Hand-over after visiting a household-appliance brand that sells through supermarkets and web shops.

They want a round robot floor cleaner that vacuums hard floors and can carry a damp mop plate. It is for flats with pets, where people won't vacuum daily. They do final packing and already have tooling for the charging dock and mop plate, so we fit those.

**Needs**
- 100,000 a year. Cost leaving our factory: about 40 euros, without dock and mop plate.
- Pass under furniture with 95 mm of clear height, and between chair legs 400 mm apart.
- Under 4 kg.
- Rating: 14.4 V, 30 W, 1.2 hours on a charge. Full again within 8 hours.
- Cruise at 0.2 m/s or more.
- Hold 0.5 litres or 0.2 kg of dust. Owners must be able to empty it without turning the robot over.
- Sweep right up to skirting boards.
- Climb 2 mm door strips and rug edges from a standstill, with nothing underneath catching.
- Notice furniture, tell a left knock from a right one, and survive 100 N on the front.
- Stop at stairs.
- With the dust container out, a 12 mm test finger must not reach the fan.
- One start control, plus a hard off switch for shipping.
- Hair and fine dust everywhere; 5 to 35 °C indoors.

**Fits**
- Dock: 24 V, 0.5 A, through two flat contacts 13 x 20 mm, 69 mm between centres, underneath near the front. The same adapter also plugs in directly, 5.5 x 2.1 mm barrel.
- Mop plate: two round sockets, 18 mm at the mouth, 163 mm between centres, underneath.

We have the usual small-appliance set-up: assembly lines, press shop, moulding, tool room and circuit-board line. Suppliers cover castings, wire goods, machined parts, rubber, extrusions, cells, motors, foam, fasteners and plating.

**Design reasoning**

**What the floor asks of the drive**

At 3.43 kg the robot weighs 33.6 N. I estimate 9.4 N on each drive wheel and 14.8 N on a front caster. The hardest driving case is the caster meeting a 2 mm strip from rest. With a 20 mm roller the push needed is 14.8 x 6/8 = 11.1 N. That asks for a friction of 11.1/18.8 = 0.59 at the tyres, which a soft tread should give. A smaller roller would need more.

**Direct suction instead of a roller brush**

A driven roller brush lifts more from carpet, but its chamber needs about 50 mm of length. Caster, battery, bin and fan already fill the centreline of a 350 mm body. Adding 50 mm makes it 400 mm, which no longer passes the chair legs, and it brings another drive to pay for.

So two side brushes sweep dirt into the path of a mouth under the bin, open over about 72 x 11 mm. A soft scraper follows, its lip 0.3 mm off the floor across the mouth's width. Each brush turns 114.5 mm from the centreline with tips on an 84 mm radius. Inward they reach x = 30.5 mm, inside the opening's half width of about 36. Outward they reach 198.5 mm, some 23 mm past the body's widest point.

**A bin that lifts out of the top**

A rear drawer would put the bin where the fan exhausts. A central bin under a 210 mm lid can be emptied with the robot on its wheels. Inside it measures about 128 x 107 x 52 mm. Less filter, inlet chimney and grips, that leaves roughly 0.59 litres. A silicone flap on the chimney keeps dust in when the fan stops.

The bin must seal against the fan yet lift freely. Its rear wall leans 3 degrees, and the 3 mm foam is squeezed to 2 mm, so 1/tan 3° = 19 mm of lift frees it.

**Air**

A 52 mm shrouded impeller at 14,000 rpm has a tip speed of 38 m/s. Half of density times speed squared is about 0.9 kPa, an estimate of suction still to be tested. Two outlets of 14.5 x 30 mm lead to twenty rear slots with nearly twice their area. Four bars and a crosspiece guard the 24 mm intake and leave gaps of 3.6 mm. Two bars alone would leave up to 7.25 mm, which stops a blunt 12 mm finger but lets in a tapered tip, and the blades start only 2.5 mm behind the bars. The test finger's tip is rounded to a 2 mm radius, so it enters a 3.6 mm gap by 2 - √(4 - 1.8²) = 1.1 mm. At the intake's rounded edge, which is narrowest 1.5 mm in, it gets 2.6 mm deep. The blades start at 4.5 mm. The guard covers about a third of the intake, and what suction that costs is to be tested.

The casing stands on rubber grommets and leans on two rubber pads, which take the gasket's push.

**Brushed motors and nickel cells**

The cost aim settles this. Brushless motors would each need a three-phase driver and save little at these powers. Four lithium cells would be about 300 g lighter, but need a protection circuit and dangerous-goods shipping. The 4 kg limit leaves room for twelve nickel-metal hydride cells at 505 g.

Running current is 1.2 A for the fan, 0.6 A for the wheels, 0.2 A for the brushes and about 0.05 A for electronics. That is 2.05 A, or 29.5 W. The pack's 2.6 Ah then lasts 1.27 hours.

**One wheel module for both sides**

A 385-size motor drives each 70 mm wheel through four spur stages: 36/12 x 39/13 x 36/14 x 32/12 = 61.7. At 4,200 rpm the robot runs at about 0.25 m/s. Rated wheel torque is 0.25 N m, or 0.25/0.035 = 7.1 N per wheel and 14.3 N together, against the 11.1 N needed.

A worm drive would be shorter, but it wastes current and locks when someone pushes the robot. The gear case is symmetrical about the plane through motor and axle, so one set of tools serves left and right. The first two compound gears also serve the brush drives, whose last wheel gives 30.9:1 and 160 rpm.

Acetal and nylon gears alternate along the train. At the 0.5 N m current limit the last mesh carries 500/12.8 = 39 N. On a 4 mm face of module 0.8, with a form factor of 0.3, that is about 41 MPa in the nylon pinion. Moist nylon yields at about 45 MPa and tires well below that, so the teeth aren't shown to last. The climb needs 0.19 N m per wheel plus drag, for which the rated 0.25 N m is counted on, so the current limit must come down toward that, or the face grow wider, before release.

The 8 mm steel axle turns in two sintered bushes, and the wheel wraps round the nearer one. Its load acts only 6 mm from the nearer bush's centre.

**Keeping the wheels down**

The module swings about its motor, 57.6 mm ahead of the axle, and can drop about 17.5 mm. A tension spring presses each tyre down with about 4.8 N of its 9.4 N; the stop carries the rest. Traction tries to lift the body off the arm's stop. It takes 57.6 x (9.4 - 4.8)/35 = 7.6 N to do so, just above the rated 7.1 N. That is 6% on an estimated load, so the spring must be matched to weighed robots. A stiffer spring would make the body bob when it pulls.

**Knocks and stairs**

A bumper that can only slide straight back trips both its switches and can't tell sides. This bumper floats on two springs, with a key at its nose sliding and swivelling between two cheeks. Pushed straight back, it closes a 2.2 mm gap and trips both switches after 2.7 mm of its 4 mm travel. Struck on a flank, it moves 2 mm back and yaws 0.7 degrees. The struck side then moves 3.2 mm at the switch and trips, while the other moves 0.8 mm and doesn't. Five infrared boards behind a tinted window give warning first.

Four sensors look down. The front pair sits about 27 mm ahead of the trailing roller's contact. Braking from 0.25 m/s with 11.1 N, the grip counted on above, takes about 9.7 mm, which leaves some 70 ms to react. Just after reversing, the roller still leads and the sensors are only 3 mm ahead of it, so the controller must creep until it has swung round.

**Low edges**

The underside is 9 mm up. The mouth must go lower, so its rim rises from 5 mm at the rear to 8.5 mm in front, and the scraper clamp has ramped ends.

**Making 100,000 a year**

Nearly all structure is injection moulded, with walls mostly of 2 to 2.5 mm. Shells and bumper are PC-ABS for impact, the bin is clear PC, and the wheels' gear cases are glass-filled nylon to hold their centres. Most deep walls carry 0.6 to 1 degree of draft, and slides are kept to places such as vents and the air window.

Metal stays where plastic would fail: turned axles, a headed caster stem, and stamped, nickel-plated brass charging contacts. Foam seals are die-cut. Motors, pack, latch, switches, bushes, filter and screws are bought.

**Leads**

Every lead lies in the chassis, the long ones in eleven saddles, so the top shell lifts off without unplugging anything. Sockets differ wherever a swapped plug could do damage. A diode across the off switch returns the wheel motors' current to the pack if the robot is pushed while switched off.

**Assembly and service**

Wheel, brush, fan and caster units are built aside and go into the chassis, followed by most boards and the leads. The top shell comes down with lid and ring and takes eight screws from below. Then come bumper, battery, door, scraper and brushes. Battery and scraper come out from below with a screwdriver. The brushes pull off by hand.

**Check against the brief**

- Clear height 95 mm: met, 85 mm.
- Legs 400 mm apart: met, about 351 mm over the rub strip. The soft bristles span 397 mm.
- Under 4 kg: met, 3.43 kg as the mass budget.
- 14.4 V, 30 W, 1.2 hours: power met by calculation, 29.5 W; hours not shown. 1.27 hours is 6% over, on nominal capacity and assumed currents. The pack must be measured at 2 A, and a larger one chosen if it gives under 2.05 x 1.2 = 2.46 Ah. An aged pack will fall short; the brand must say for how many charges 1.2 hours should hold.
- Recharge in 8 hours: met by calculation, 2.6 x 1.35/0.5 = about 7 hours at 0.5 A with charging losses.
- 0.2 m/s: met, about 0.25.
- Dust: 0.59 litres of free room, met by volume. How full it gets before flap or filter chokes, and the 0.2 kg load, are to be tested. The flap sits only half way up, and its chimney must rise if it chokes early.
- Emptying upright: met, the bin is 166 mm across its corners and lifts out under the 210 mm lid.
- Skirting boards: the bristles reach; pick-up is to be tested.
- 2 mm strips and rug edges: 14.3 N against 11.1 N, which leaves 3.2 N for the drag of mop plate, scraper and bristles; that drag, grip, and whether scraper or bristles catch, are to be tested.
- Noticing furniture: to be tested. Dark surfaces return little infrared, and then the bumper must do it.
- Knock side: met in the two cases worked above; knocks between them are to be tested.
- 100 N knock: if the nose rib alone takes it, 100/(3 x 4.9) = 7 MPa. The whole load path is to be tested.
- Stairs: forward to be tested, in reverse not met. Nothing looks down behind, so reversing relies on the wheel-drop switches, which act late. Two more cliff sensors must go behind the drive wheels, clear of the mop plate, before release. Charging jack, rocker, screw posts and exhaust baffle crowd the floor there, so a place for the sensors, their leads and their sockets on the main board has still to be worked out. The model doesn't yet have them.
- Test finger: met by calculation. Its tip gets at most 2.6 mm into the intake, and the blades start at 4.5 mm.
- Start control and off switch: met, one button on top and a rocker underneath.
- Hair and dust: to be tested. Interleaved rings guard the wheel axles, and there is no other seal there.
- Temperature range: to be tested.
- Dock contacts, barrel and mop sockets: met in size. The contacts measure 13 x 20 mm over their bent ends, of which 18 mm is flat. The sockets are smooth, so the plate's pegs must do the gripping; to be tested.
- 40 euros: not costed. Brushed motors, nickel cells and shared drive parts serve it. Parts, moulding and labour must be priced before tools are ordered.
- 100,000 a year: not shown. Mould cavities, cycle times and assembly time have still to be worked out.

design.py (build123d, millimetres) builds the pieces and their assembly, and ends with product, the parts list, where each made piece names the folder of its shop programs. Its other words: bodies: what moves as one, the first standing still; joins: how the copies of a body hold; joints: a tree, each at 0 in the pose drawn; stops: copies that meet at the end of a range; couples: gears, screws, belts and cables; followers: pushed along until they touch; rolls: how it runs on the floor; springs: their two ends; cables: drawn only; order: each copy with the way it comes from, and how far; show: about six seconds of the product at work; along: threaded on before the wire is fixed; limbs: a latch, tab or flap that bends as part of its piece; yearly: how many are made in a year; spec: the ratings, loads, sizes and flows of such a product; turn: leaves its place by turning; drives: what moves each axis; tools: tool points with their payload. Part 1 of 4:

FILE: design.py
"""Round robot vacuum with direct suction and two side brushes. Forward is +y, its right side is +x."""

import functools
import math

from build123d import *


# Mouldings
WALL, THIN, RIB = 2.5, 2, 1.5
DRAFT, DEEP_DRAFT = 1, 0.6
GAP, PLAY, LEAD_IN = 0.3, 0.15, 0.4  # between covers; at running faces; chamfer at mouths and tips
BIG, SMALL = 2.9, 2.2  # thread-forming screws
PILOT = {BIG: 2.3, SMALL: 1.75}
CLEAR = {BIG: 3.2, SMALL: 2.5}
BOSS = {BIG: 6, SMALL: 4.4}
SIDES = {"right": 1, "left": -1}

# Body
BODY_R, HEIGHT = 175, 85
UNDER_Z, EDGE_Z, LIP_Z = 9, 16, 20
FLOOR_Z = UNDER_Z + WALL
FLAT_R, FRONT_R, REAR_R = 143, 161, 172
REAR_FLAT_R, REAR_FLAT_X, REAR_CREASE = (141, 148), 77.5, (168, 14.4)  # the flat behind the mop's seat and beside it; radius and height of the crease in the rim
SEAM_Y, BUMPER_END_Y = -2, 3
DECK_Z, DECK_R, SKIRT_Z, FRONT_WALL_Z = 76.5, 163, 52, 34
CEILING_Z, DECK_RIBS_X, DECK_RIBS_Y, DECK_RIB_Z = DECK_Z - WALL, (38, 57, 78, 100), (-94, -108, -128, -148), 67
RIM_Z, SHOULDER_Z, HEM_Z, SHELL_Z = 80.5, 71, 19, 15.5
BODY_SCREWS = [(87.5, -119.5), (46.5, -141), (85.5, 127.5), (96, 42)]
TUBE_D, TUBE_BORE, TUBE_Z = 11, 7.4, 58
BEAD_W, BEAD_Z = 1.4, 8.3
MOP_ARCH_Y, MOP_ARCH_R, MOP_SMALL_ARCH = -82.5, (76, 70), (-102.5, 44.5)
MOP_PANEL_X, MOP_PANEL_Y, MOP_PANEL_R = 76.5, -83, 140
MOP_SOCKET, MOP_SOCKET_D, MOP_SOCKET_Z = (81.5, -51), 18, 18
ROCKER, ROCKER_POCKET, ROCKER_CUT, ROCKER_Z = (88, -92.5), (18, 26.5), (13, 19.2), 14.2
FLOOR_RIBS_X, FLOOR_RIBS_Y, REAR_RIBS, RING_RIBS = (14, 27, 45, 60), (-66, -51, -36, -21, -6, 9), (124, 144, 170), (114, 134, 158)  # the bin stands on the first
BAFFLE, BAFFLE_Z = ((55, -80), (76, -148)), 56  # leads the exhaust

# Loom
CABLE_WALL, CABLE_WALL_Z = ((78, -72), (78, 46)), 66  # keeps the leads from under the bin well as the top shell comes down
SADDLE, SADDLE_WALL, SADDLE_STEM, SADDLE_Z, LOOM_X = (9, 12, 4), 1.2, (2.5, 6), 52, 85.5  # a wire saddle's room and depth; its stem; the top of its post
PAIRED_SADDLES = {"rear": (LOOM_X, -58, 0), "middle": (LOOM_X, -2, 0), "front": (LOOM_X, 30, 0), "brush": (92, 62, 90), "nose": (47, 128, 180)}
SADDLES = {f"{side} {name}": (s * x, y, s * turn) for side, s in SIDES.items() for name, (x, y, turn) in PAIRED_SADDLES.items()} | {"fan": (-50, -112, 35)}  # x, y, turn

# Rear wall
VENT_Z, VENT_H = (28, 35, 42, 49, 56), 3.6
VENT_INNER, VENT_OUTER, VENT_SHORT = (16, 39.5), (45.5, 69.5), 20
BLANK = (33, 25)
JACK_ANGLE, JACK_Z, JACK_RECESS, JACK_DEPTH, JACK_HOLE = 132.5, 26.5, 17, 1.5, 6.2  # angles are counted clockwise from the front
MARK_Z, MARK_D = 49, 24

# Ring, lid and button
RING_R, RING_FRONT_R, RING_FRONT_Y = 154, 157, -6
RING_CROWN, RING_EDGE = (124, 82.3), (166, 79.2)  # radius about the lid's centre, height
RING_LINES = [(114.5, -10), (124, -8), (136.5, -5)]  # radius, centre y
RING_SCREWS, RING_FOOT_Z = [(30, 95.5), (34, 128), (122, 46), (68, -118)], 71.5  # the first holds down the lid's stop
LID_R, LID_Y, LID_GAP, LID_COVE = 105, -12, 0.9, (29.5, 35)
HINGE_Y, HINGE_Z, HINGE_W, HINGE_R, LID_REST = 105, 72, 48, (16.6, 20.1), (0, 50)
HINGE_SCREWS, HINGE_FOOT_Z, HINGE_SEAT_Z, HINGE_PIN = [(17, 65), (17, 81)], (71, 74.5), 73.3, (5, 60)  # the lid's bosses stand in seats of the foot
HINGE_SEAT, HINGE_WIDE_SEAT, HINGE_CLEAR = BOSS[SMALL] + 0.1, BOSS[SMALL] + 2 * GAP, SMALL + 2 * GAP  # a seat that locates its boss, one that clears it, and the screws' holes
HINGE_ARM, HINGE_NOTCH, HINGE_STOP_Y, HINGE_TUB_Y, HINGE_TUB_Z = (-2, 2.5), 6, (94.2, 96.6), (60.5, 84.3), 68.5  # the arms' faces, and half the gap between them
KNUCKLE = (8.2, 7)  # outside and width
LID_OPEN, LID_PUSH, LATCH_STROKE = 90, 0.4, 1.5  # degrees open, degrees pressed in, and that stroke at the latch
COIL_WIRE, COIL_R, COIL_PITCH, COIL_LEGS, COIL_FREE = 1.2, 3.6, 1.25, (20, 18), -95
COIL_TILT, COIL_HOOK_Y = 30, 121  # the fixed leg slopes down under a rib of the deck
COIL_TURNS = 7.25 + COIL_TILT / 360
COIL_X = -COIL_TURNS * COIL_PITCH / 2
LATCH_Y, LATCH, LATCH_Z, LATCH_ROOM, LATCH_RISE = -104, (12, 12), 63, (8.8, 5.2), 4.5
STRIKER, STRIKER_NECK, STRIKER_Z = (4.3, 3.2), 2.4, (70.5, 73.5)  # the arrow head's tip and barbs
JAW_PIVOT, JAW_ROOT_Z, JAW_WEB, JAW_OPEN = (2.8, 69.5), 68, 0.5, 20  # the middle of the web that bends
BUTTON_Y, LIGHT_RING, KEY, KEY_Z, KEY_TRAVEL = -134, (35, 17), (29, 11), 82.8, 1
TACT_H, BUTTON_BOARD, BUTTON_BOARD_Z, BUTTON_SCREW_X, BUTTON_SOCKET_X = 5, (72, 24), 67, 24, -31.5
LAMPS, LIGHT_PIPE, LIGHT_PIPE_Z = [(6.5, 8.1), (6.5, -8.1)], (5, 2.2), 68.6  # legs of the light ring reach through the deck to the lamps

# Bumper
BUMPER_Z, BUMPER_IN_R, BAND_R, BUMPER_TRAVEL = 17, 159.5, 170.6, 4
BUMPER_YAW, NOSE_Y, NOSE_KEY, NOSE_CHEEK = 0.7, 166.5, 3, (168.2, 22.8)  # it floats: a key at its nose slides and swivels between two cheeks of the chassis
WINDOW_Z, WINDOW_ANGLE, WINDOW_T = (26, 56), 81, 2.4
APERTURE_Z, APERTURES = (33, 51), [(1.2, 12), (43, 78), (-78, -43), (-12, -1.2)]  # a bar in the middle backs the window
RUB_Z, RUB_ANGLE, RUB_T = (61, 67), 86, 1.5
STRIP_Z, STRIP_IN_R, STRIP_IN_Y = 15, 163.6, 2.9
STRIP_RELIEFS, STRIP_END_TAB = [(169.3, 10, 19), (166.5, 49, 65)], (163.5, 3)  # radius and angles, at the cliff sensors and the brushes
STRIP_SCREW_R, STRIP_SCREW_ANGLES, STRIP_CUP_Z, STRIP_BOSS_Z = 169, (14, 44.5, 79), 18.3, 25
STRIP_PAD_R, STRIP_PAD_D, STRIP_PAD_ANGLES = 168.5, 10, (24.5, 71)
STOP_PEG, STOP_PEG_D, SIDE_LUG, FLANK_RIBS = (157, 54.5), 4, (62, 71), (66, 84)  # the pegs only keep the bumper from going forward
BUMPER_SPRING, BUMPER_SPRING_Y, PUSH_Z = (0.5, 6, 12, 31.5), (128, 156), 39  # wire, outside, coils, free length
BUMPER_SPRING_X, BUMPER_SWITCH, STOP_RIBS_X, STOP_RIB_Z = 62, (101, 116), (0, 45, -45, 90, -90), 67.5
SWITCH, SWITCH_HOLE, PLUNGER_OUT, PLUNGER_PUSH = (12.8, 6.5, 5.8), (3.25, -1.3), 2.2, 1.8  # subminiature microswitch; it trips after 0.5
TAG_PITCH, TAG_Y = 5, -5  # its tags are COM, NO and NC along its own x; the leads of all four switches lie on COM and NO

# Sensors
CLIFFS, CLIFF_WINDOW, CLIFF_Z, CLIFF_EAR = [(154, 14), (163, 96)], (24.5, 6.5), (16, 30), 16.5  # radius, angle
SENSOR_R, SENSOR_ANGLES, SENSOR_Z, SENSOR_BOARD = 149, (0, 50, -50, 70, -70), 38, (-14, 14, -8, 16)
SENSOR_SCREW, SENSOR_PEG, SENSOR_SOCKET, SENSOR_EYE = (0, 2), (0, 9), (0, -5), (8.9, 4)  # lamp and receiver stand either side
TUNNEL_W, TUNNEL_Y, TUNNEL_H, TUNNEL_MOUTH, HOOD_WALL = 7.4, (-0.3, 14.3), 9.9, (4.4, 7.5), 1.2

# Battery and charging
DOOR_X, DOOR_Y, DOOR_EAR, DOOR_T = 67, (51.5, 108.5), (43, 125), 2.2
DOOR_SCREW, DOOR_CUP_Z, DOOR_TAB_X, DOOR_TAB_W = (54.5, 116), 13.7, 35, 10
BATTERY, BATTERY_Z, CUSHION = (104, 51, 35), 13.3, (80, 36, 3)  # twelve A cells
BATTERY_Y, BAY_Z = sum(DOOR_Y) / 2, BATTERY_Z + BATTERY[2]
PAD_AT, PAD, PAD_R, PAD_T, PAD_BEND, PAD_TAB = (34.5, 128), (13, 20), 1.4, 0.5, 0.5, 4
PAD_LEG_W, PAD_SLIT, SPADE_W, SPADE_Z, RECEPTACLE = 10, (1, 2), 2.8, (13.5, 20), (4.6, 3, 13)  # a slit's width and root; tab of DIN 46244, 2.8 x 0.5
JACK_BOARD, JACK_BOARD_R, JACK_SCREW, JACK_SOCKET, JACK_FACE_R, JACK_AXIS = (26, 22), 158.5, (9.5, 1), (0, -7), 171.5, 6.5

# Main board
BOARD_T, BOARD_X, BOARD_Y, BOARD_NOTCH, BOARD_Z = 1.6, 70, (50, 116), (25.5, 88), 56
BOARD_SCREWS, BATTERY_SOCKET = [(52, 68), (52, 98)], (57, 83)
JST = {"ZH": (1.5, 1.5, -2.2, 1.3, 4.5, 5.6), "PH": (2, 1.95, -2.8, 1.7, 6, 8),
       "EH": (2.5, 2.5, -2.2, 1.6, 6, 8.1), "XH": (2.5, 2.45, -3.4, 2.35, 7, 9.8)}  # pitch, end, two sides, height of header and of plug
JST_AMPS = {"ZH": 1, "PH": 2, "EH": 3, "XH": 3}
SERIES = {"battery": "XH", "rocker": "XH", "fan": "EH", "right brush": "ZH", "left brush": "ZH"}  # the rest take PH; no lead fits a socket where it would do harm
ROW_REAR, ROW_SIDE, ROW_FRONT = 55, 65.5, 111.5
PAIRED_SOCKETS = {"wheel": (5, 53, ROW_REAR, 0), "side cliff": (3, 41, ROW_REAR, 0), "drop": (3, ROW_SIDE, 63, 90), "side eye": (4, ROW_SIDE, 74, 90),
                  "front eye": (4, ROW_SIDE, 88, 90), "brush": (2, ROW_SIDE, 99, 90), "bump": (3, ROW_SIDE, 108, 90), "front cliff": (3, 48, ROW_FRONT, 0)}
SOCKETS = {f"{side} {name}": (ways, s * x, y, s * turn) for side, s in SIDES.items() for name, (ways, x, y, turn) in PAIRED_SOCKETS.items()}
SOCKETS |= {"rocker": (2, 31, ROW_REAR, 0), "jack": (2, 22, ROW_REAR, 0), "fan": (2, -31, ROW_REAR, 0), "button": (4, -20, ROW_REAR, 0),
            "middle eye": (4, -37, ROW_FRONT, 0), "pads": (2, 37, ROW_FRONT, 0)}  # ways, x, y, turn

# Gear trains: module, pinion teeth, wheel teeth, the wheel's two faces
STAGES = [(0.5, 12, 36, 3.2, 5.4), (0.5, 13, 39, 5.8, 8.2), (0.6, 14, 36, 8.6, 11.6), (0.8, 12, 32, 12, 16)]
BRUSH_STAGES = [*STAGES[:2], (0.6, 14, 48, 8.6, 11.6)]
SHIFT, BACKLASH, PINION_LEAD = 0.3, 0.16, 0.2
SHAFTS = [sum(m * (a + b) / 2 for m, a, b, *_ in STAGES[:k]) for k in range(5)]
BRUSH_REACH = sum(m * (a + b) / 2 for m, a, b, *_ in BRUSH_STAGES)
CASE_WALL, GEAR_PIN, WHEEL_PIN_L, BRUSH_PIN_L = 1.8, 2, 16, 14
PIN_Z, PIN_SEAT, PIN_END_PLAY = (0.85, 0.85, 1.55), GEAR_PIN - 0.02, 0.15  # each pin's foot; a pin is pushed into both halves and lies shut in between them
PINION_Z = (2.7, 5.6)

# Motors: can diameter and length, boss diameter and height, shaft diameter and length, screw thread and radius
WHEEL_MOTOR = (27.7, 38, 10, 2.4, 2.3, PINION_Z[1], 2.5, 8)  # 385 size
BRUSH_MOTOR = (24.4, 31, 6.4, 1.7, 2, PINION_Z[1], 2.5, 8.5)  # 370 size
FAN_MOTOR = (35.8, 50, 13, 4, 3.17, 12, 3, 12.5)  # 545 size

# Wheels; in the gear case x runs from motor to axle, and z outward from its inboard face
TYRE_R, TYRE_W, TYRE_X, AXLE_Y, TREAD_BLOCKS, TREAD_H, HUB_R = 35, 20, 119.5, -49, 18, 1.8, 30
WELL_X, WELL_Y, WELL_CASE_Y, WELL_FRONT_Y = (107, 131, 150), (-87, -11), (-68.5, -19), 28.5
WHEEL_PAD = [(100, -93), (136, -93, 4), (136, -75), (154, -75, 4), (154, 3), (136, 27), (100, 27)]
CASE_X, CASE_SEAM, CASE_W, CASE_FLANK, CASE_END_R = 130.5, 9.5, 18.5, 14, 16.4
ARM, PIVOT_Y = SHAFTS[4], AXLE_Y + SHAFTS[4]
CASE_SCREWS = [(43.5, 16.6), (-13, 13.4)]
SLEEVE_D, SLEEVE_L, TRUNNION_D, FINGER_TIP = 32, 27, 8, 24
AXLE_D, AXLE_FLATS, AXLE_Z, BUSH, BUSH_Z = 8, 6, (-15.2, -8.2, 16.5), (8, 12, 6), (-8, 2.2)  # ISO 2795 bush
AXLE_HOLE, AXLE_GROOVE, GEAR_FLATS_Z = (7.5, 9.5), (7, 12, 14), 8.8  # tapped and drilled depth; diameter and faces of the groove that locks the gear
HAIR_RINGS = (10.4, 12.6, 14.8)  # radii on case, hub and case
SHELL_SCREWS, ROOF_Z = [(99, -17), (116, 36.5), (139, -76.5)], TYRE_R + CASE_END_R
SHELL_EARS = [(6, 0), (0, -6), (0, 6)]  # from each screw to the wall
WHEEL_SPRING = (1, 7.5, 23, 35)  # wire, outside, coils, free length in the hooks: 4.8 N of the wheel's 9.4, so rated torque leaves the arm on its stop
EYE, ARM_EYE, SHELL_EYE, SHELL_POST_Y = (5.2, 2, 2.2), (4.5, 19.5), (-41.7, 60.5), -44.6  # outside, hole and thickness of the eyes for its hooks, and their places
SPRING_X = CASE_X + CASE_SEAM + EYE[2] / 2
DROP_SWITCH = (118, -5)
STOP_ARM = (PIVOT_Y - WELL_CASE_Y[1], TYRE_R - FLOOR_Z)
DROP_ANGLE = math.degrees(math.atan2(STOP_ARM[1], STOP_ARM[0]) - math.asin(CASE_FLANK / math.hypot(*STOP_ARM)))

# Caster
CASTER_Y, CASTER_WELL_D, CASTER_R, TRAIL, ROLLER_R, ROLLER_W, ROLLER_PIN = 134, 47, 22.3, 12, 10, 18, (3, 26)
CASTER_TOP, CASTER_WELL_Z, STEM_D, STEM_Z, STEM_COLLAR, CLIP_GROOVE = 22.5, 24, 4, (16.5, 43, 45.5), (7, 1.5), (3.2, 0.65)

# Side brushes
BRUSH_AT, BRUSH_R, BRUSH_HUB_D, BRUSH_HUB_Z, BRUSH_TURN = (114.5, 69), 84, 30, (4, 15), {"right": 30, "left": 60}
RECESS_R, RECESS_Z, RECESS_BLEND, BRUSH_ARMS = (42, 29), 16.5, 12, 3
TUFT_LINE, TUFT_ROOT, TUFT_STRANDS, TUFT_FAN, TUFT_T = [(12, 10.5), (28, 6.3)], 19, 5, 11, (2.2, 1.4)  # the middle line of its arm; its thickness there and at the tip
BRUSH_DRIVE_Z, BRUSH_DRIVE_TURN, TRAY_DEPTH, BRUSH_EAR_Z = 35.5, -45, 14, 6
BRUSH_EARS, BRUSH_JOURNALS, BRUSH_HEX, FELT = [(BRUSH_REACH + 21, 0), (10.5, 16.6), (10.5, -16.6)], (6.6, 8), 5.5, (15, 1.5)
FELT_BORE, SNAP_Z, SNAP_R = 7.6, 10, 2.3  # the groove in which the brush clicks onto its hexagon

# Suction mouth and scraper
MOUTH_W, MOUTH_Y, MOUTH_Z, MOUTH_FRONT_Z = 75, (25.7, 39.7), (5, 46), 8.5  # its rim rises toward the front, and so rides over a sill
CLAMP_LINE, CLAMP_Z, CLAMP_R, CLAMP_RAMP = [(47, 14.5), (75.5, 44.5), (63, 44.5), (42.5, 24)], (5, 7.5), 8, 4
SCRAPER_SCREWS, BLADE_T = [(0, 19), (36, 19), (-36, 19), (65.5, 41), (-65.5, 41)], 1.2

# Bin, filter and fan
BIN_X, BIN_Y, BIN_Z, BIN_R, BIN_DRAFT, BIN_WEDGE = 67, (-69, 44.5), (17.5, 71.7), 12, 0.8, 3  # the rear wall is a wedge: 19 of lift part it from the gasket
COVER_Z, COVER_GASKET, BIN_RIB_X = 73, (-0.45, 2.6, 2), 45  # gasket: its edges inside the rim's, and its free thickness
BIN_WELL_X, BIN_WELL_Y, BIN_WELL_Z = 71.5, (-71.5, 45.5), 20.5
BIN_CATCH_Y, BIN_CATCH_Z, GRIP_X = -12, 59, 22
FILTER, FILTER_RAMP, AIR_WINDOW, AIR_Z = (78, 50, 11), 0.2, (62, 36), 45
GASKET, SEAL_GAP, WINDOW_RAMP = (76, 48, 3), 2, (2, 1.1)  # foam, squeezed by a third; length and depth of the ramps on the window's edges
FLAP_PEGS, FLAP_PEG_Y, FLAP_T, FLAP_HOLE, STUD, STUD_HEAD = (-24, 0, 24), 21, 0.6, 3.2, 3, (5.2, 1)
FAN_Y, FAN_Z, FAN_CASE, FAN_BACK, FAN_EYE, FAN_SCREW = -71.3, 43, (100, 60), 16.5, 24, (43.5, 21.5)
FAN_FACE, FAN_GUARD_X, FAN_PAD, FAN_PAD_AT = FAN_BACK + THIN, (2.55, 7.65), (10, 3), (24, 24)  # the guard's bars leave gaps of 3.6
FAN_OUTLET, FAN_FOOT, GROMMET = (31.5, 46, 15, 14), (24, -20, 30), (10, 6.5, 2.4, 1.5)  # grommet: outside, waist, panel, flange as squeezed
IMPELLER_D, BLADES, BLADE_Z, BLADE_SWEEP, SHROUD_LIP = 52, 7, (4.5, 12), 80, 0.8

CUT, KEEP = Mode.SUBTRACT, Mode.INTERSECT
HERE = [(0, 0)]


def polar(r, angle):
    """A place on the body, at an angle clockwise from the front."""
    return r * math.sin(math.radians(angle)), r * math.cos(math.radians(angle))


def on_circle(r, angle):
    return r * math.cos(angle), r * math.sin(angle)


def pairs(places):
    return [(s * x, y) for s in (1, -1) for x, y in places]


def spots(frame, places):
    """Where places of a frame lie, seen from above."""
    return [tuple((frame * Pos(*p)).position)[:2] for p in places]


def facing(r, angle, z=0):
    """A frame on the body whose y looks outward."""
    return Pos(*polar(r, angle), z) * Rot(0, 0, -angle)


def bumper_give(angle):
    """How far the bumper closes on the chassis at that angle: pushed straight back, or half as far and yawed about its nose."""
    side, ahead = polar(1, abs(angle))
    return max(BUMPER_TRAVEL * ahead, BUMPER_TRAVEL / 2 * ahead + NOSE_Y * math.radians(BUMPER_YAW) * side)


FLIP, ALONG_X, FORWARD = Rot(180, 0, 0), Rot(0, 90, 0), Rot(-90, 0, 0)
SIDE_VIEW = Plane.YZ  # sketch (y, z), extruded along x
REAR_VIEW = Plane.XZ  # sketch (x, z), extruded toward the rear
ARM_FRAMES = [Plane((s * CASE_X, PIVOT_Y, TYRE_R), (0, -1, 0), (s, 0, 0)).location for s in SIDES.values()]
BRUSH_FRAMES = [Pos(s * BRUSH_AT[0], BRUSH_AT[1], BRUSH_DRIVE_Z) * Rot(0, 0, s * (BRUSH_DRIVE_TURN + 90) - 90) * FLIP * Pos(-BRUSH_REACH, 0) for s in SIDES.values()]
BRUSH_PLACES = [Pos(s * BRUSH_AT[0], BRUSH_AT[1]) * Rot(0, 0, BRUSH_TURN[side]) for side, s in SIDES.items()]
FAN_FRAME = Pos(0, FAN_Y, FAN_Z) * Rot(90, 0, 0)
SEAL_FRAME = Pos(0, BIN_Y[0] + (BIN_Z[1] - AIR_Z) * math.tan(math.radians(BIN_WEDGE)), AIR_Z) * Rot(90 + BIN_WEDGE, 0, 0)  # on the bin's rear wall, z outward
FILTER_FACE = SEAL_FRAME * Pos(0, 0, -WALL - SEAL_GAP)
FILTER_FRAME = FILTER_FACE * Rot(0, 180, 0)
HINGE, COIL_LEG = Pos(0, HINGE_Y, HINGE_Z), Rot(-COIL_TILT, 0, 0) * Pos(0, 0, COIL_R)
SADDLE_FRAMES = {name: Pos(x, y) * Rot(0, 0, turn) for name, (x, y, turn) in SADDLES.items()}
CLIFF_FRAMES = [facing(r, s * angle) * Rot(0, 0, 90 - 90 * s) for s in SIDES.values() for r, angle in CLIFFS]
SENSOR_FRAMES = [facing(SENSOR_R, angle, SENSOR_Z) for angle in SENSOR_ANGLES]
JACK_FRAME = facing(JACK_BOARD_R, JACK_ANGLE, JACK_Z + JACK_AXIS)
BUMP_FRAMES = [Pos(*p, PUSH_Z - SWITCH[2] / 2) for p in pairs([BUMPER_SWITCH])]
DROP_FRAMES = [Pos(*p, ROOF_Z + WALL) for p in pairs([DROP_SWITCH])]
SWITCH_PEG = (-SWITCH_HOLE[0], SWITCH_HOLE[1])
STRIP_SCREWS = pairs([polar(STRIP_SCREW_R, angle) for angle in STRIP_SCREW_ANGLES])
FAN_FEET, FAN_FOOT_Z = pairs([(FAN_FOOT[0], FAN_Y - FAN_FOOT[2])]), FAN_Z + FAN_FOOT[1] - GROMMET[2] / 2 - GROMMET[3]
FAN_WASHER_Z = FAN_FOOT_Z + GROMMET[2] + 2 * GROMMET[3]


# Sketches

def disc(d, at=(0, 0)):
    with BuildSketch() as sketch:
        with Locations(at):
            Circle(d / 2)
    return sketch.sketch


def rect(x0, x1, y0, y1, r=0):
    with BuildSketch() as sketch:
        with Locations(((x0 + x1) / 2, (y0 + y1) / 2)):
            RectangleRounded(x1 - x0, y1 - y0, r) if r else Rectangle(x1 - x0, y1 - y0)
    return sketch.sketch


def panel(size, r=0, grow=0, at=(0, 0)):
    w, h = size[0] / 2 + grow, size[1] / 2 + grow
    return rect(at[0] - w, at[0] + w, at[1] - h, at[1] + h, r)


def slot(a, b, d):
    with BuildSketch() as sketch:
        SlotCenterPoint(((a[0] + b[0]) / 2, (a[1] + b[1]) / 2), b, d)
    return sketch.sketch


def oval(size, grow=0):
    reach = (size[0] - size[1]) / 2
    return slot((-reach, 0), (reach, 0), size[1] + 2 * grow)


def hexagon(flats):
    with BuildSketch() as sketch:
        RegularPolygon(flats / 2, 6, major_radius=False)
    return sketch.sketch


def outline(points, grow=0):
    """A closed outline through (x, y); (x, y, r) rounds that corner, and (through, to) is an arc."""
    edges, last = [], points[0][:2]
    for point in [*points[1:], points[0]]:
        arc = isinstance(point[0], tuple)
        end = point[1] if arc else point[:2]
        if math.dist(last, end) > 1e-6:
            edges.append(Edge.make_three_point_arc(last, point[0], end) if arc else Edge.make_line(last, end))
        last = end
    with BuildSketch() as sketch:
        add(Face(Wire(edges)))
        for x, y, r in (p for p in points if len(p) == 3):
            fillet(sketch.vertices().sort_by_distance((x, y))[0], r)
        if grow:
            offset(amount=grow, kind=Kind.INTERSECTION)
    return sketch.sketch


def both_halves(points):
    return [*points, *((-p[0], *p[1:]) for p in reversed(points))]


def teeth(module, count, shift):
    """Involute teeth of 20 degrees. A pinion (plus shift) has a tooth toward +x, a wheel a gap toward -x."""
    pressure = math.radians(20)
    pitch = module * count / 2
    base, tip, root = pitch * math.cos(pressure), pitch + module * (1 + shift), pitch - module * (1.25 - shift)
    start = max(base, root)

    def half(r):
        roll = math.acos(base / r)
        return (math.pi / 2 + 2 * shift * math.tan(pressure) - BACKLASH / 2) / count + math.tan(pressure) - pressure - math.tan(roll) + roll

    points, middle = [], (start + tip) / 2
    for k in range(count):
        a = 2 * math.pi * k / count + (0 if shift > 0 else math.pi + math.pi / count)
        points += [on_circle(root, a - half(start)), on_circle(start, a - half(start)), (on_circle(middle, a - half(middle)), on_circle(tip, a - half(tip))),
                   on_circle(tip, a + half(tip)), (on_circle(middle, a + half(middle)), on_circle(start, a + half(start))), on_circle(root, a + half(start))]
    return outline(points)


# Features, each on the part that is being built

def pattern(solids, mode, at, twin):
    """The solids at each place, and with twin their mirror images on the left side too."""
    copies = [solid.moved(p if isinstance(p, Location) else Pos(*p)) for p in at for solid in solids]
    add(copies + [c.mirror(Plane.YZ) for c in copies if twin], mode=mode)


def prism(sketches, z0, z1, draft=DRAFT, mode=Mode.ADD, at=HERE, plane=Plane.XY, twin=False):
    """Extrudes sketches from z0 to z1, narrowing by the draft on the way."""
    way, solids = (0, 0, math.copysign(1, z1 - z0)), []
    for sketch in sketches if isinstance(sketches, list) else [sketches]:
        for solid in extrude(sketch, abs(z1 - z0), dir=way, mode=Mode.PRIVATE).solids():
            if draft:
                solid = solid.draft([f for f in solid.faces() if abs(f.normal_at().Z) < 0.5], Plane((0, 0, 0), z_dir=way), draft)
            solids.append(solid.moved(plane.location * Pos(0, 0, z0)))
    pattern(solids, mode, at, twin)


def turned(profile, mode=Mode.ADD, at=HERE, between=None, twin=False):
    """Revolves a profile of (r, z) about z: all round, or between two angles from the front."""
    first, last = between or (-90, 270)
    solid = revolve(Plane.XZ * outline(profile), Axis.Z, last - first, mode=Mode.PRIVATE).solid()
    pattern([solid.moved(Rot(0, 0, 90 - last))], mode, at, twin)


def rod(d, z0, z1, mode=Mode.ADD, at=HERE, draft=0, tip=0, mouth=0):
    """A round pin or hole from z0 to z1; tip chamfers its end, mouth flares its start."""
    way, r0 = math.copysign(1, z1 - z0), d / 2
    r1 = r0 - abs(z1 - z0) * math.tan(math.radians(draft))
    turned([(0, z0), (r0 + mouth, z0), (r0, z0 + way * mouth), (r1, z1 - way * tip), (r1 - tip, z1), (0, z1)], mode, at)


def bosses(screw, z0, z1, at):
    prism(disc(BOSS[screw]), z1, z0, -DEEP_DRAFT, at=at)


def pilots(screw, z0, z1, at, mode=CUT):
    rod(PILOT[screw], z0, z1, mode, at, DEEP_DRAFT, mouth=0.3)


def holes(screw, z0, z1, at):
    rod(CLEAR[screw], z0, z1, CUT, at)


# Chassis

@functools.cache
def chassis_pan(inset=0, top=LIP_Z):
    """All that lies above the underside, or that far inside it."""
    z = UNDER_Z + inset

    def dish(flat, r, *crease):
        slope = (EDGE_Z - UNDER_Z) / (r - flat)
        return [(0, z), (flat - inset / 6, z), *((x - inset / 3, h + inset) for x, h in crease), (r - inset, EDGE_Z + inset * (1 - slope / 2)), (r - inset + (top - EDGE_Z) / 60, top), (0, top)]

    with BuildPart() as pads:
        turned([(0, z), (REAR_FLAT_R[1] - inset / 6, z), (REAR_CREASE[0] - 1 - inset / 3, REAR_CREASE[1] + 0.4 + inset), (0, LIP_Z)], between=(95, 180))
        prism(rect(-BODY_R, REAR_FLAT_X + inset, -BODY_R, 0), 0, LIP_Z, 0, CUT)
        mirror(about=Plane.YZ)
        prism(outline(WHEEL_PAD, -inset * 0.7), z, LIP_Z - 0.5, -20, twin=True)
        prism(disc(2 * (REAR_R - 0.6 - inset)), z, LIP_Z, -DRAFT, KEEP)
    with BuildPart() as recess:
        slope = math.degrees(math.atan2(RECESS_R[0] - RECESS_R[1], RECESS_Z - UNDER_Z))
        prism(slot(BRUSH_AT, (BODY_R, BRUSH_AT[1]), 2 * (RECESS_R[0] + inset / 4 + math.tan(math.radians(slope)))), z - 1, RECESS_Z + inset, slope)
        fillet(recess.edges().group_by(Axis.Z)[-1], RECESS_BLEND + inset)
    with BuildPart() as nose:
        turned(dish(FLAT_R, FRONT_R))
        prism(rect(-BODY_R, BODY_R, -BODY_R, SEAM_Y - 8), 0, top + 1, 0, CUT)
    with BuildPart() as pan:
        turned(dish(REAR_FLAT_R[0], REAR_R, REAR_CREASE))
        prism(rect(-2 * BODY_R, 2 * BODY_R, SEAM_Y - inset, 2 * BODY_R), 0, top + 1, DRAFT, CUT)
        add([nose.part, pads.part])
        pattern(recess.solids(), CUT, HERE, True)
    return pan.part


def door_outline(grow=0):
    return outline(both_halves([(DOOR_X, DOOR_Y[0], 3), (DOOR_X, DOOR_EAR[1], 7), (DOOR_EAR[0], DOOR_EAR[1], 7), (DOOR_EAR[0], DOOR_Y[1], 4)]), grow)


def bay_outline(grow=0):
    return rect(-DOOR_X + 4.5 - grow, DOOR_X - 4.5 + grow, DOOR_Y[0] + 2.1 - grow, DOOR_Y[1] - 2.1 + grow, 2 + grow)


def wheel_box_outline(grow=0):
    (x0, x1, x2), y0, y1 = WELL_X, WELL_Y[0], WELL_CASE_Y[0]
    return outline([(x0, y0), (x1, y0), (x1, y1), (x2, y1), (x2, WELL_FRONT_Y), (x0, WELL_FRONT_Y)], grow)


def mouth_outline(grow=0):
    return rect(-MOUTH_W / 2 - grow, MOUTH_W / 2 + grow, MOUTH_Y[0] - grow, MOUTH_Y[1] + grow, max(2.5 + grow, 0.8))


def mop_beads():
    """The raised outline of the mop's seat."""
    with BuildSketch() as arches:
        for y, r in [*((MOP_ARCH_Y, r) for r in MOP_ARCH_R), MOP_SMALL_ARCH]:
            add(disc(2 * r, (0, y)))
            add(disc(2 * (r - BEAD_W), (0, y)), mode=CUT)
        add(rect(-BODY_R, BODY_R, MOP_PANEL_Y - BEAD_W / 2, BODY_R), mode=KEEP)
    frames = []
    for inset in (0, BEAD_W):
        x, r = MOP_PANEL_X - inset, MOP_PANEL_R - inset
        y, corner = -math.sqrt(r * r - x * x), 2.5 - inset
        frames.append(outline([(-x, MOP_PANEL_Y - inset, corner), (-x, y), ((0, -r), (x, y)), (x, MOP_PANEL_Y - inset, corner)]))
    with BuildSketch() as beads:
        add(frames[0])
        add(frames[1], mode=CUT)
        add(arches.sketch)
    return beads.sketch


BRUSH_BOSSES = [p for frame in BRUSH_FRAMES for p in spots(frame, BRUSH_EARS)]
CLIFF_BOSSES = [p for frame in CLIFF_FRAMES for p in spots(frame, [(CLIFF_EAR, 0)])]
SENSOR_BOSSES = [p for frame in SENSOR_FRAMES for p in spots(frame, [SENSOR_SCREW])]
BUMP_BOSSES = [p for frame in BUMP_FRAMES for p in spots(frame, [SWITCH_HOLE])]
JACK_BOSSES = spots(JACK_FRAME, pairs([JACK_SCREW]))
BUTTON_SCREWS = pairs([(BUTTON_SCREW_X, 0)])
BUTTON_POSTS = spots(Pos(0, BUTTON_Y), BUTTON_SCREWS)
STRIP_PADS = pairs([polar(STRIP_PAD_R, angle) for angle in STRIP_PAD_ANGLES])
FELT_Z = BRUSH_DRIVE_Z - TRAY_DEPTH - CASE_WALL - FELT[1] + 0.25
PAD_SLOTS = pairs([(PAD_AT[0], PAD_AT[1] + way * (PAD[1] / 2 - 0.3)) for way in (1, -1)])
PAD_Z, SPADES = BEAD_Z - PAD_T, pairs([(PAD_AT[0], PAD_AT[1] + (PAD[1] - PAD_T) / 2)])
PAD_FINGER = FLOOR_Z - PAD_Z - PAD_BEND + math.pi / 2 * (PAD_BEND + PAD_T / 2) + PAD_TAB  # a leg's height before it is folded

def make_chassis():
    root, caster, lug_z = UNDER_Z + 0.5, [(0, CASTER_Y)], BUMPER_Z + GAP
    bump_z, jack_z, brush_z, button_z = BUMP_FRAMES[0].position.Z, JACK_FRAME.position.Z, BRUSH_DRIVE_Z - BRUSH_EAR_Z, BUTTON_BOARD_Z - BOARD_T
    screws = [(BIG, TYRE_R, LIP_Z - 5, pairs(SHELL_SCREWS)), (BIG, brush_z, LIP_Z - 1, BRUSH_BOSSES), (SMALL, FAN_WASHER_Z, FAN_FOOT_Z - 4.5, FAN_FEET),
              (SMALL, CLIFF_Z[1], LIP_Z - 2, CLIFF_BOSSES), (SMALL, SENSOR_Z, CASTER_WELL_Z + 2, SENSOR_BOSSES), (SMALL, bump_z, bump_z - 10, BUMP_BOSSES),
              (SMALL, jack_z, jack_z - 10, JACK_BOSSES), (SMALL, button_z, button_z - 10, BUTTON_POSTS)]  # screw, top of its boss, floor of its hole, places

    with BuildPart() as wells:
        prism(wheel_box_outline(WALL), root, TYRE_R, DEEP_DRAFT, twin=True)
        prism(door_outline(GAP + WALL), root, FLOOR_Z + THIN)
        prism(bay_outline(2.2), root, BAY_Z + WALL, DEEP_DRAFT)
        prism(disc(14.5), root, DOOR_CUP_Z + THIN, at=pairs([DOOR_SCREW]))
        prism(disc(CASTER_WELL_D + 4.4), root, CASTER_WELL_Z + WALL, at=caster)
        prism(disc(STEM_D + 4.6), CASTER_WELL_Z, STEM_Z[1] - GAP, at=caster)
        prism(disc(MOP_SOCKET_D + 4), root, MOP_SOCKET_Z + THIN, at=pairs([MOP_SOCKET]))
        prism(panel(ROCKER_POCKET, 3, THIN, ROCKER), root, ROCKER_Z + THIN)
        prism(mouth_outline(2.2), root, BIN_Z[0] - 1)
        prism(panel(CLIFF_WINDOW, 2, 1.7), root, CLIFF_Z[1], DEEP_DRAFT, at=CLIFF_FRAMES)
        prism(slot((CLIFF_WINDOW[0] / 2 + 2.2, 0), (CLIFF_EAR, 0), 3), root, CLIFF_Z[1], DEEP_DRAFT, at=CLIFF_FRAMES)
        prism(panel((16, 3), at=(0, DOOR_Y[1] + 0.5)), root, CASTER_WELL_Z + WALL)
        bosses(SMALL, BAY_Z + 1, BOARD_Z, pairs(BOARD_SCREWS))
    with BuildPart() as ribs:
        prism([slot((x, BAFFLE[1][1] + 14), (x, FAN_Y - FAN_BACK - 6), RIB) for x in FLOOR_RIBS_X[:1]], root, BIN_Z[0], twin=True)
        prism([slot((x, BIN_Y[0] + 2), (x, FLOOR_RIBS_Y[-1]), RIB) for x in FLOOR_RIBS_X], root, BIN_Z[0], twin=True)
        prism([rect(-WELL_X[0] + 1, WELL_X[0] - 1, y - RIB / 2, y + RIB / 2) for y in FLOOR_RIBS_Y], root, BIN_Z[0] - 1)
        prism([Rot(0, 0, -a) * rect(-RIB / 2, RIB / 2, FLAT_R - 10, REAR_R) for a in REAR_RIBS], root, LIP_Z - 0.5, twin=True)
        for r in RING_RIBS:
            turned([(r - 0.9, root), (r + 0.9, root), (r + 0.7, LIP_Z + 2), (r - 0.7, LIP_Z + 2)], between=(REAR_RIBS[1], 360 - REAR_RIBS[1]))
        prism(slot(*BAFFLE, WALL), root, BAFFLE_Z, DEEP_DRAFT, twin=True)
        prism(slot(*CABLE_WALL, WALL), root, CABLE_WALL_Z, DEEP_DRAFT, twin=True)
        prism(panel((THIN, 12)), root, button_z - 12, DEEP_DRAFT, at=BUTTON_POSTS)
        prism([slot((x, y), (x + dx, y + dy), RIB) for (x, y), (dx, dy) in zip(SHELL_SCREWS, SHELL_EARS)], root, TYRE_R - 1, DEEP_DRAFT, twin=True)
        prism([panel((GROMMET[0] - 1, RIB)), panel((RIB, GROMMET[0] - 1))], root, FAN_FOOT_Z, at=FAN_FEET)  # the fan's grommets stand on these
        seat = [(-5.5, -2.2), (5.5, -2.2), (5.5, 5), (3.3, 5), (3.3, 0), (-3.3, 0), (-3.3, 5), (-5.5, 5)]
        prism(outline(seat), root, PUSH_Z + 4.5, DEEP_DRAFT, at=pairs([(BUMPER_SPRING_X, BUMPER_SPRING_Y[0] + 0.3)]))
    with BuildPart() as posts:
        prism(disc(TUBE_D), root, TUBE_Z + 1.5, DEEP_DRAFT, at=pairs(BODY_SCREWS))
        x, y = BODY_SCREWS[2]
        prism(rect(-4.4, 4.4, 0, 6.3), root, FRONT_WALL_Z, DEEP_DRAFT, at=[facing(math.hypot(x, y), math.degrees(math.atan2(x, y)))], twin=True)
        bosses(BIG, root, DOOR_CUP_Z + 10, pairs([DOOR_SCREW]))
        bosses(SMALL, root, BIN_Z[0] - 0.3, SCRAPER_SCREWS)
        for screw, top, _, places in screws:
            bosses(screw, root, top, places)
        for z, frames, peg in [(bump_z, BUMP_FRAMES, SWITCH_PEG), (SENSOR_Z, SENSOR_FRAMES, SENSOR_PEG)]:
            turned([(0, root), (2, root), (1.65, z), (1, z), (0.95, z + 4 - LEAD_IN), (0.6, z + 4), (0, z + 4)], at=[p for frame in frames for p in spots(frame, [peg])])
        prism(disc(SADDLE_STEM[0] + 2.5), SADDLE_Z, root, -DEEP_DRAFT, at=SADDLE_FRAMES.values())
    with BuildPart() as inside:
        add([wells.part, ribs.part, posts.part])
        add(chassis_pan(1, DECK_Z), mode=KEEP)

    with BuildPart() as front:  # the wall behind the bumper, and the lugs that carry and guide it
        turned([(FRONT_R - WALL + 0.2, LIP_Z - 1), (FRONT_R - 0.1, LIP_Z - 1), (FRONT_R - 0.3, FRONT_WALL_Z), (FRONT_R - WALL + 0.4, FRONT_WALL_Z)], between=(-86, 86))
        prism(rect(-5, 5, -4, 7), LIP_Z, lug_z, 0, at=[facing(FRONT_R, STRIP_PAD_ANGLES[0])], twin=True)
        reach = BODY_R - WALL - bumper_give(SIDE_LUG[0]) - GAP
        turned([(FRONT_R - 2, lug_z), (reach, lug_z), (reach, LIP_Z), (FRONT_R - 2, LIP_Z)], between=SIDE_LUG, twin=True)
        x, (y, z) = NOSE_KEY / 2 + 0.2, NOSE_CHEEK
        prism(rect(-x - 3, x + 3, FRONT_R - 2, y), LIP_Z, lug_z, 0)
        prism(outline([(x, FRONT_R - 2), (x + 3, FRONT_R - 2), (x + 3, y), (x + 0.8, y), (x, y - 0.8)]), LIP_Z, z, 0, twin=True)
    with BuildPart() as relief:
        prism(mop_beads(), UNDER_Z, BEAD_Z, 0)
        turned([(0, BEAD_Z), (3.2, BEAD_Z), (4.4, UNDER_Z), (0, UNDER_Z)])
        prism(panel((PAD[0], PAD[1] - 3), PAD_R), UNDER_Z + 1, BEAD_Z, 0, at=pairs([PAD_AT]))
        prism(rect(FRONT_R - 1.5, STRIP_END_TAB[0], SEAM_Y - 1.5, STRIP_END_TAB[1], 1), LIP_Z, STRIP_Z, twin=True)

    with BuildPart() as wheel_wells:
        (x0, x1, x2), (y0, y1), (y2, y3) = WELL_X, WELL_Y, WELL_CASE_Y
        prism(wheel_box_outline(), FLOOR_Z, TYRE_R + 1, -DEEP_DRAFT, twin=True)
        add(chassis_pan(THIN, DECK_Z), mode=KEEP)
        prism(outline([(x0, y0), (x1, y0), (x1, y2, 3), (x2, y2), (x2, y3), (x1, y3, 3), (x1, y1), (x0, y1)]), UNDER_Z - 1, FLOOR_Z, 0, twin=True)
        prism(rect(x0, x1 + 2, PIVOT_Y - 3.5, PIVOT_Y + 9), FLOOR_Z, TYRE_R - FINGER_TIP - 0.5, twin=True)  # room for the lower fin
        for d, x in ((SLEEVE_D, x0), (TRUNNION_D + 0.3, x2)):  # pivot cradles
            prism(disc(d, (PIVOT_Y, TYRE_R)), x - 4, x + 4, 0, plane=SIDE_VIEW, twin=True)
    with BuildPart() as bay:
        prism(door_outline(GAP), UNDER_Z - 1, UNDER_Z + DOOR_T, 0)
        prism(bay_outline(), UNDER_Z + 1, BAY_Z, DEEP_DRAFT)
        prism(disc(11), UNDER_Z + 1, DOOR_CUP_Z, at=pairs([DOOR_SCREW]))
        for y, z0, z1 in ((DOOR_Y[0] - 3.5, FLOOR_Z, FLOOR_Z + 4), (DOOR_Y[0] - GAP, UNDER_Z + 1, FLOOR_Z)):
            prism(rect(DOOR_TAB_X - DOOR_TAB_W / 2 - 1, DOOR_TAB_X + DOOR_TAB_W / 2 + 1, y, DOOR_Y[0] + 3.5), z0, z1, 0, twin=True)
        prism(panel((8, 12), 1, at=BATTERY_SOCKET), BAY_Z - 1, BOARD_Z, 0)
    with BuildPart() as pockets:
        prism(panel(PAD, PAD_R + 0.9, 0.6), UNDER_Z - 1, UNDER_Z + 0.5, 0, at=pairs([PAD_AT]))
        prism(panel(PAD, PAD_R), UNDER_Z - 1, UNDER_Z + 0.5, 0, CUT, pairs([PAD_AT]))
        turned([(4.5, UNDER_Z), (5, UNDER_Z + 0.5), (5.5, UNDER_Z)])
        prism(panel((PAD_LEG_W + 0.4, 1.2)), UNDER_Z - 1, FLOOR_Z + 3, 0, at=PAD_SLOTS)
        prism(disc(MOP_SOCKET_D), UNDER_Z - 1, MOP_SOCKET_Z, at=pairs([MOP_SOCKET]))
        prism(panel(ROCKER_POCKET, 1, at=ROCKER), UNDER_Z - 1, ROCKER_Z)
        prism(panel(ROCKER_CUT, at=ROCKER), ROCKER_Z, ROCKER_Z + THIN + 1, 0)
        prism(mouth_outline(0.4), UNDER_Z, BIN_Z[0] + 1, -2)
        prism(panel(CLIFF_WINDOW, 0.8), UNDER_Z, CLIFF_Z[1], DEEP_DRAFT, at=CLIFF_FRAMES)
        prism(disc(CASTER_WELL_D), UNDER_Z - 1, CASTER_WELL_Z, DEEP_DRAFT, at=caster)
        rod(STEM_D + PLAY, CASTER_WELL_Z, STEM_Z[2], at=caster, mouth=LEAD_IN)
    with BuildPart() as bores:
        x, y = STOP_PEG
        prism(rect(x - 3.7, x + 6, y - 2.5, y + STOP_PEG_D / 2), lug_z, LIP_Z, 0, twin=True)
        prism([slot((x, y), (x, y - BUMPER_TRAVEL), STRIP_PAD_D + 4) for x, y in STRIP_PADS[:2]], UNDER_Z, lug_z, twin=True)
        rod(SADDLE_STEM[0], SADDLE_Z, SADDLE_Z - SADDLE_STEM[1] - 1, at=SADDLE_FRAMES.values(), mouth=0.3)
        turned([(0, UNDER_Z), (4.6, UNDER_Z), (4.6, FELT_Z), (FELT[0] / 2 + GAP, FELT_Z), (FELT[0] / 2 + GAP, LIP_Z), (0, LIP_Z)], at=pairs([BRUSH_AT]))
        turned([(0, UNDER_Z - 1), (TUBE_BORE / 2, UNDER_Z - 1), (3.2, TUBE_Z - WALL), (CLEAR[BIG] / 2, TUBE_Z - WALL), (CLEAR[BIG] / 2, TUBE_Z),
                (3.2, TUBE_Z), (3.7, TUBE_Z + 1.5), (0, TUBE_Z + 1.5)], at=pairs(BODY_SCREWS))
        rod(9.5, UNDER_Z - 1, UNDER_Z + 3, at=pairs(BODY_SCREWS[:1]), draft=16)
    with BuildPart() as screw_holes:
        for screw, mouth, floor, places in [*screws, (BIG, DOOR_CUP_Z, DOOR_CUP_Z + 8.6, pairs([DOOR_SCREW])), (SMALL, BOARD_Z, BAY_Z + 2, pairs(BOARD_SCREWS)),
                                            (SMALL, UNDER_Z, BIN_Z[0] - 1.4, SCRAPER_SCREWS)]:
            pilots(screw, mouth, floor, places, Mode.ADD)

    with BuildPart() as chassis:
        add(chassis_pan())
        add(chassis_pan(WALL, LIP_Z + 1), mode=CUT)
        add([inside.part, front.part, relief.part])
        add([wheel_wells.part, bay.part, pockets.part, bores.part, screw_holes.part], mode=CUT)
    return chassis.part


def make_battery_door():
    top = UNDER_Z + DOOR_T
    with BuildPart() as door:
        prism(door_outline(), UNDER_Z, top, 0)
        prism(disc(10.4), top, DOOR_CUP_Z, at=pairs([DOOR_SCREW]))
        prism(disc(7.2), UNDER_Z, DOOR_CUP_Z - 1.8, DRAFT, CUT, pairs([DOOR_SCREW]))
        holes(BIG, UNDER_Z, DOOR_CUP_Z, pairs([DOOR_SCREW]))
        y, z = DOOR_Y[0], FLOOR_Z + PLAY  # tabs that hook over the floor, and ribs that locate the pack
        tab = [(y + 2.2, top), (y + 2.2, z + 1.6), (y - 2.5, z + 1.6), (y - 2.5, z + LEAD_IN), (y - 1.5, z), (y, z), (y, top)]
        prism(outline(tab), DOOR_TAB_X - DOOR_TAB_W / 2, DOOR_TAB_X + DOOR_TAB_W / 2, 0, plane=SIDE_VIEW, twin=True)
        prism(panel((RIB, 36), at=(BATTERY[0] / 2 + 1.2, BATTERY_Y)), top, top + 6, twin=True)
    return door.part


def make_battery_cushion():
    with BuildPart() as cushion:
        prism(panel(CUSHION, 3), 0, CUSHION[2], 0)
    return cushion.part


def make_charging_pad(folded=True):
    """Its legs pass through the floor and are folded over."""
    r, t, y, high = PAD_BEND, PAD_T, PAD[1] / 2, FLOOR_Z - PAD_Z
    tip, half, (slit, root) = y - r - t - PAD_TAB, PAD_LEG_W / 2, PAD_SLIT

    def leg(*top):
        return outline([(y - 3, 0), (y, 0, r + t), *top, (y - t, t, r), (y - 3, t)])

    def upright(z):
        return leg((y, z), (y - t, z))

    finger = leg((y, high + t, r + t), (tip, high + t), (tip, high), (y - t, high, r)) if folded else upright(PAD_FINGER)
    with BuildPart() as pad:
        prism(panel((PAD[0], PAD[1] - 2 * (r + t)), PAD_R), 0, t, 0)
        prism(finger, -half, half, 0, at=[Rot(0, 0, 180)], plane=SIDE_VIEW)
        prism(finger, SPADE_W / 2 + slit, half, 0, plane=SIDE_VIEW, twin=True)
        prism(upright(root), -half, half, 0, plane=SIDE_VIEW)
        prism(upright(SPADE_Z[1] - PAD_Z), -SPADE_W / 2, SPADE_W / 2, 0, plane=SIDE_VIEW)
    return pad.part


def make_scraper():
    (x0, y0), (x1, y1), (x2, y2), (x3, y3) = CLAMP_LINE
    edge = 0.2 + BLADE_T
    with BuildPart() as scraper:
        prism(outline(both_halves([(x3 - 0.1, y3 + 0.2), (x2 - 0.3, y2), (x2 - edge * 1.4, y2), (x3 - edge * 0.4, y3 + edge)])), UNDER_Z, 0.3, 0)
        prism(outline([(MOUTH_W / 2, 0.3), (x0, CLAMP_Z[0]), (x1, CLAMP_Z[0]), (x1, 0), (MOUTH_W / 2, 0)]), 0, -2 * y1, 0, CUT, plane=REAR_VIEW, twin=True)
        prism(outline(both_halves([(x0 - 0.4, y0 + 1, CLAMP_R - 1), (x1 - 1.4, y1), (x2 - 1, y2), (x3 - 0.3, y3 + 0.7)])), UNDER_Z, CLAMP_Z[1], 0)
        holes(SMALL, CLAMP_Z[1], UNDER_Z, SCRAPER_SCREWS)
    return scraper.part


def make_scraper_clamp():
    (x0, y0), (x1, y1), (x2, y2), (x3, y3) = CLAMP_LINE

    def skirt(ramp):
        return outline(both_halves([(x0 + 0.42 * ramp, y0 - ramp, CLAMP_R + ramp), (x1 + 1.38 * ramp, y1), (x1 - 1, y1), (x0 - 0.3, y0 + 0.7, CLAMP_R - 0.7)]))

    def nose(ramp):
        return rect(x2 - 0.05 * ramp, x1 + 1.38 * ramp, y1, y1 + 0.3 + ramp)

    with BuildPart() as ends:  # the ramps that lift its ends over a sill
        for z, ramp in ((CLAMP_Z[0], 0), (UNDER_Z - 0.6, CLAMP_RAMP), (UNDER_Z, CLAMP_RAMP)):
            with BuildSketch(Plane.XY.offset(z)):
                add(nose(ramp))
        loft(ruled=True)
        mirror(about=Plane.YZ)
    with BuildPart() as clamp:
        for z, ramp in ((CLAMP_Z[0] + 0.6, 0), (UNDER_Z - 0.6, CLAMP_RAMP)):  # the ramp behind it
            with BuildSketch(Plane.XY.offset(z)):
                add(skirt(ramp))
        loft(ruled=True)
        prism(skirt(CLAMP_RAMP), UNDER_Z - 0.6, UNDER_Z, 0)
        prism(outline(both_halves([(x0, y0, CLAMP_R), *CLAMP_LINE[1:]])), *CLAMP_Z, 0)
        add(ends.part)
        holes(SMALL, *CLAMP_Z, SCRAPER_SCREWS)
        rod(4.7, CLAMP_Z[0], CLAMP_Z[0] + 1, CUT, SCRAPER_SCREWS)
    return clamp.part


# Top shell, ring, lid and button

WALL_TOP_R = BODY_R - (SHOULDER_Z - HEM_Z) * math.tan(math.radians(0.65))
SHELL_ROOM = [(0, SHELL_Z - 1), (BODY_R - WALL + 0.05, SHELL_Z - 1), (WALL_TOP_R - WALL, SHOULDER_Z - 0.5), (168.5, 76), (RING_R + GAP + WALL + 0.1, RIM_Z - 2.8), (RING_R + GAP + WALL, CEILING_Z), (0, CEILING_Z)]
JACK_VIEW = Plane((0, 0, 0), x_dir=(*polar(1, JACK_ANGLE - 90), 0), z_dir=(*polar(1, JACK_ANGLE), 0))


def shoulder(lift=0):
    """The step and chamfer from the top rim down to the side wall."""
    return [(170, 78.5 + lift), (170.6, 77 + lift), (171.8, 76.6 + lift), (WALL_TOP_R - 0.5, SHOULDER_Z + 1.5), (WALL_TOP_R, SHOULDER_Z)]


def bin_well_outline(grow=0):
    return rect(-BIN_WELL_X - grow, BIN_WELL_X + grow, BIN_WELL_Y[0] - grow, BIN_WELL_Y[1] + grow, BIN_R + 3 + grow)


def hinge_tub(grow=0):
    return rect(-HINGE_W / 2 - PLAY - grow, HINGE_W / 2 + PLAY + grow, HINGE_TUB_Y[0] - grow, HINGE_TUB_Y[1])


def vent_slots():
    rows = [((VENT_INNER[0] if z in (VENT_Z[0], VENT_Z[-1]) else VENT_SHORT, VENT_INNER[1]), z) for z in VENT_Z] + [(VENT_OUTER, z) for z in VENT_Z]
    with BuildPart() as slots:
        prism([slot((x0 + VENT_H / 2, z), (x1 - VENT_H / 2, z), VENT_H + 0.3) for (x0, x1), z in rows], BODY_R + 1, RING_R, plane=REAR_VIEW, twin=True)
    return slots.part


def jack_hole():
    """Countersunk so far that the vents' slide can form it"""
    r, face = JACK_HOLE / 2, BODY_R - JACK_DEPTH
    with BuildPart() as hole:
        turned([(0, face - 3), (r, face - 3), (r, face - 0.9), (r + 1.5, face + 0.3), (0, face + 0.3)], at=[JACK_VIEW.location * Pos(0, JACK_Z)])
    return hole.part
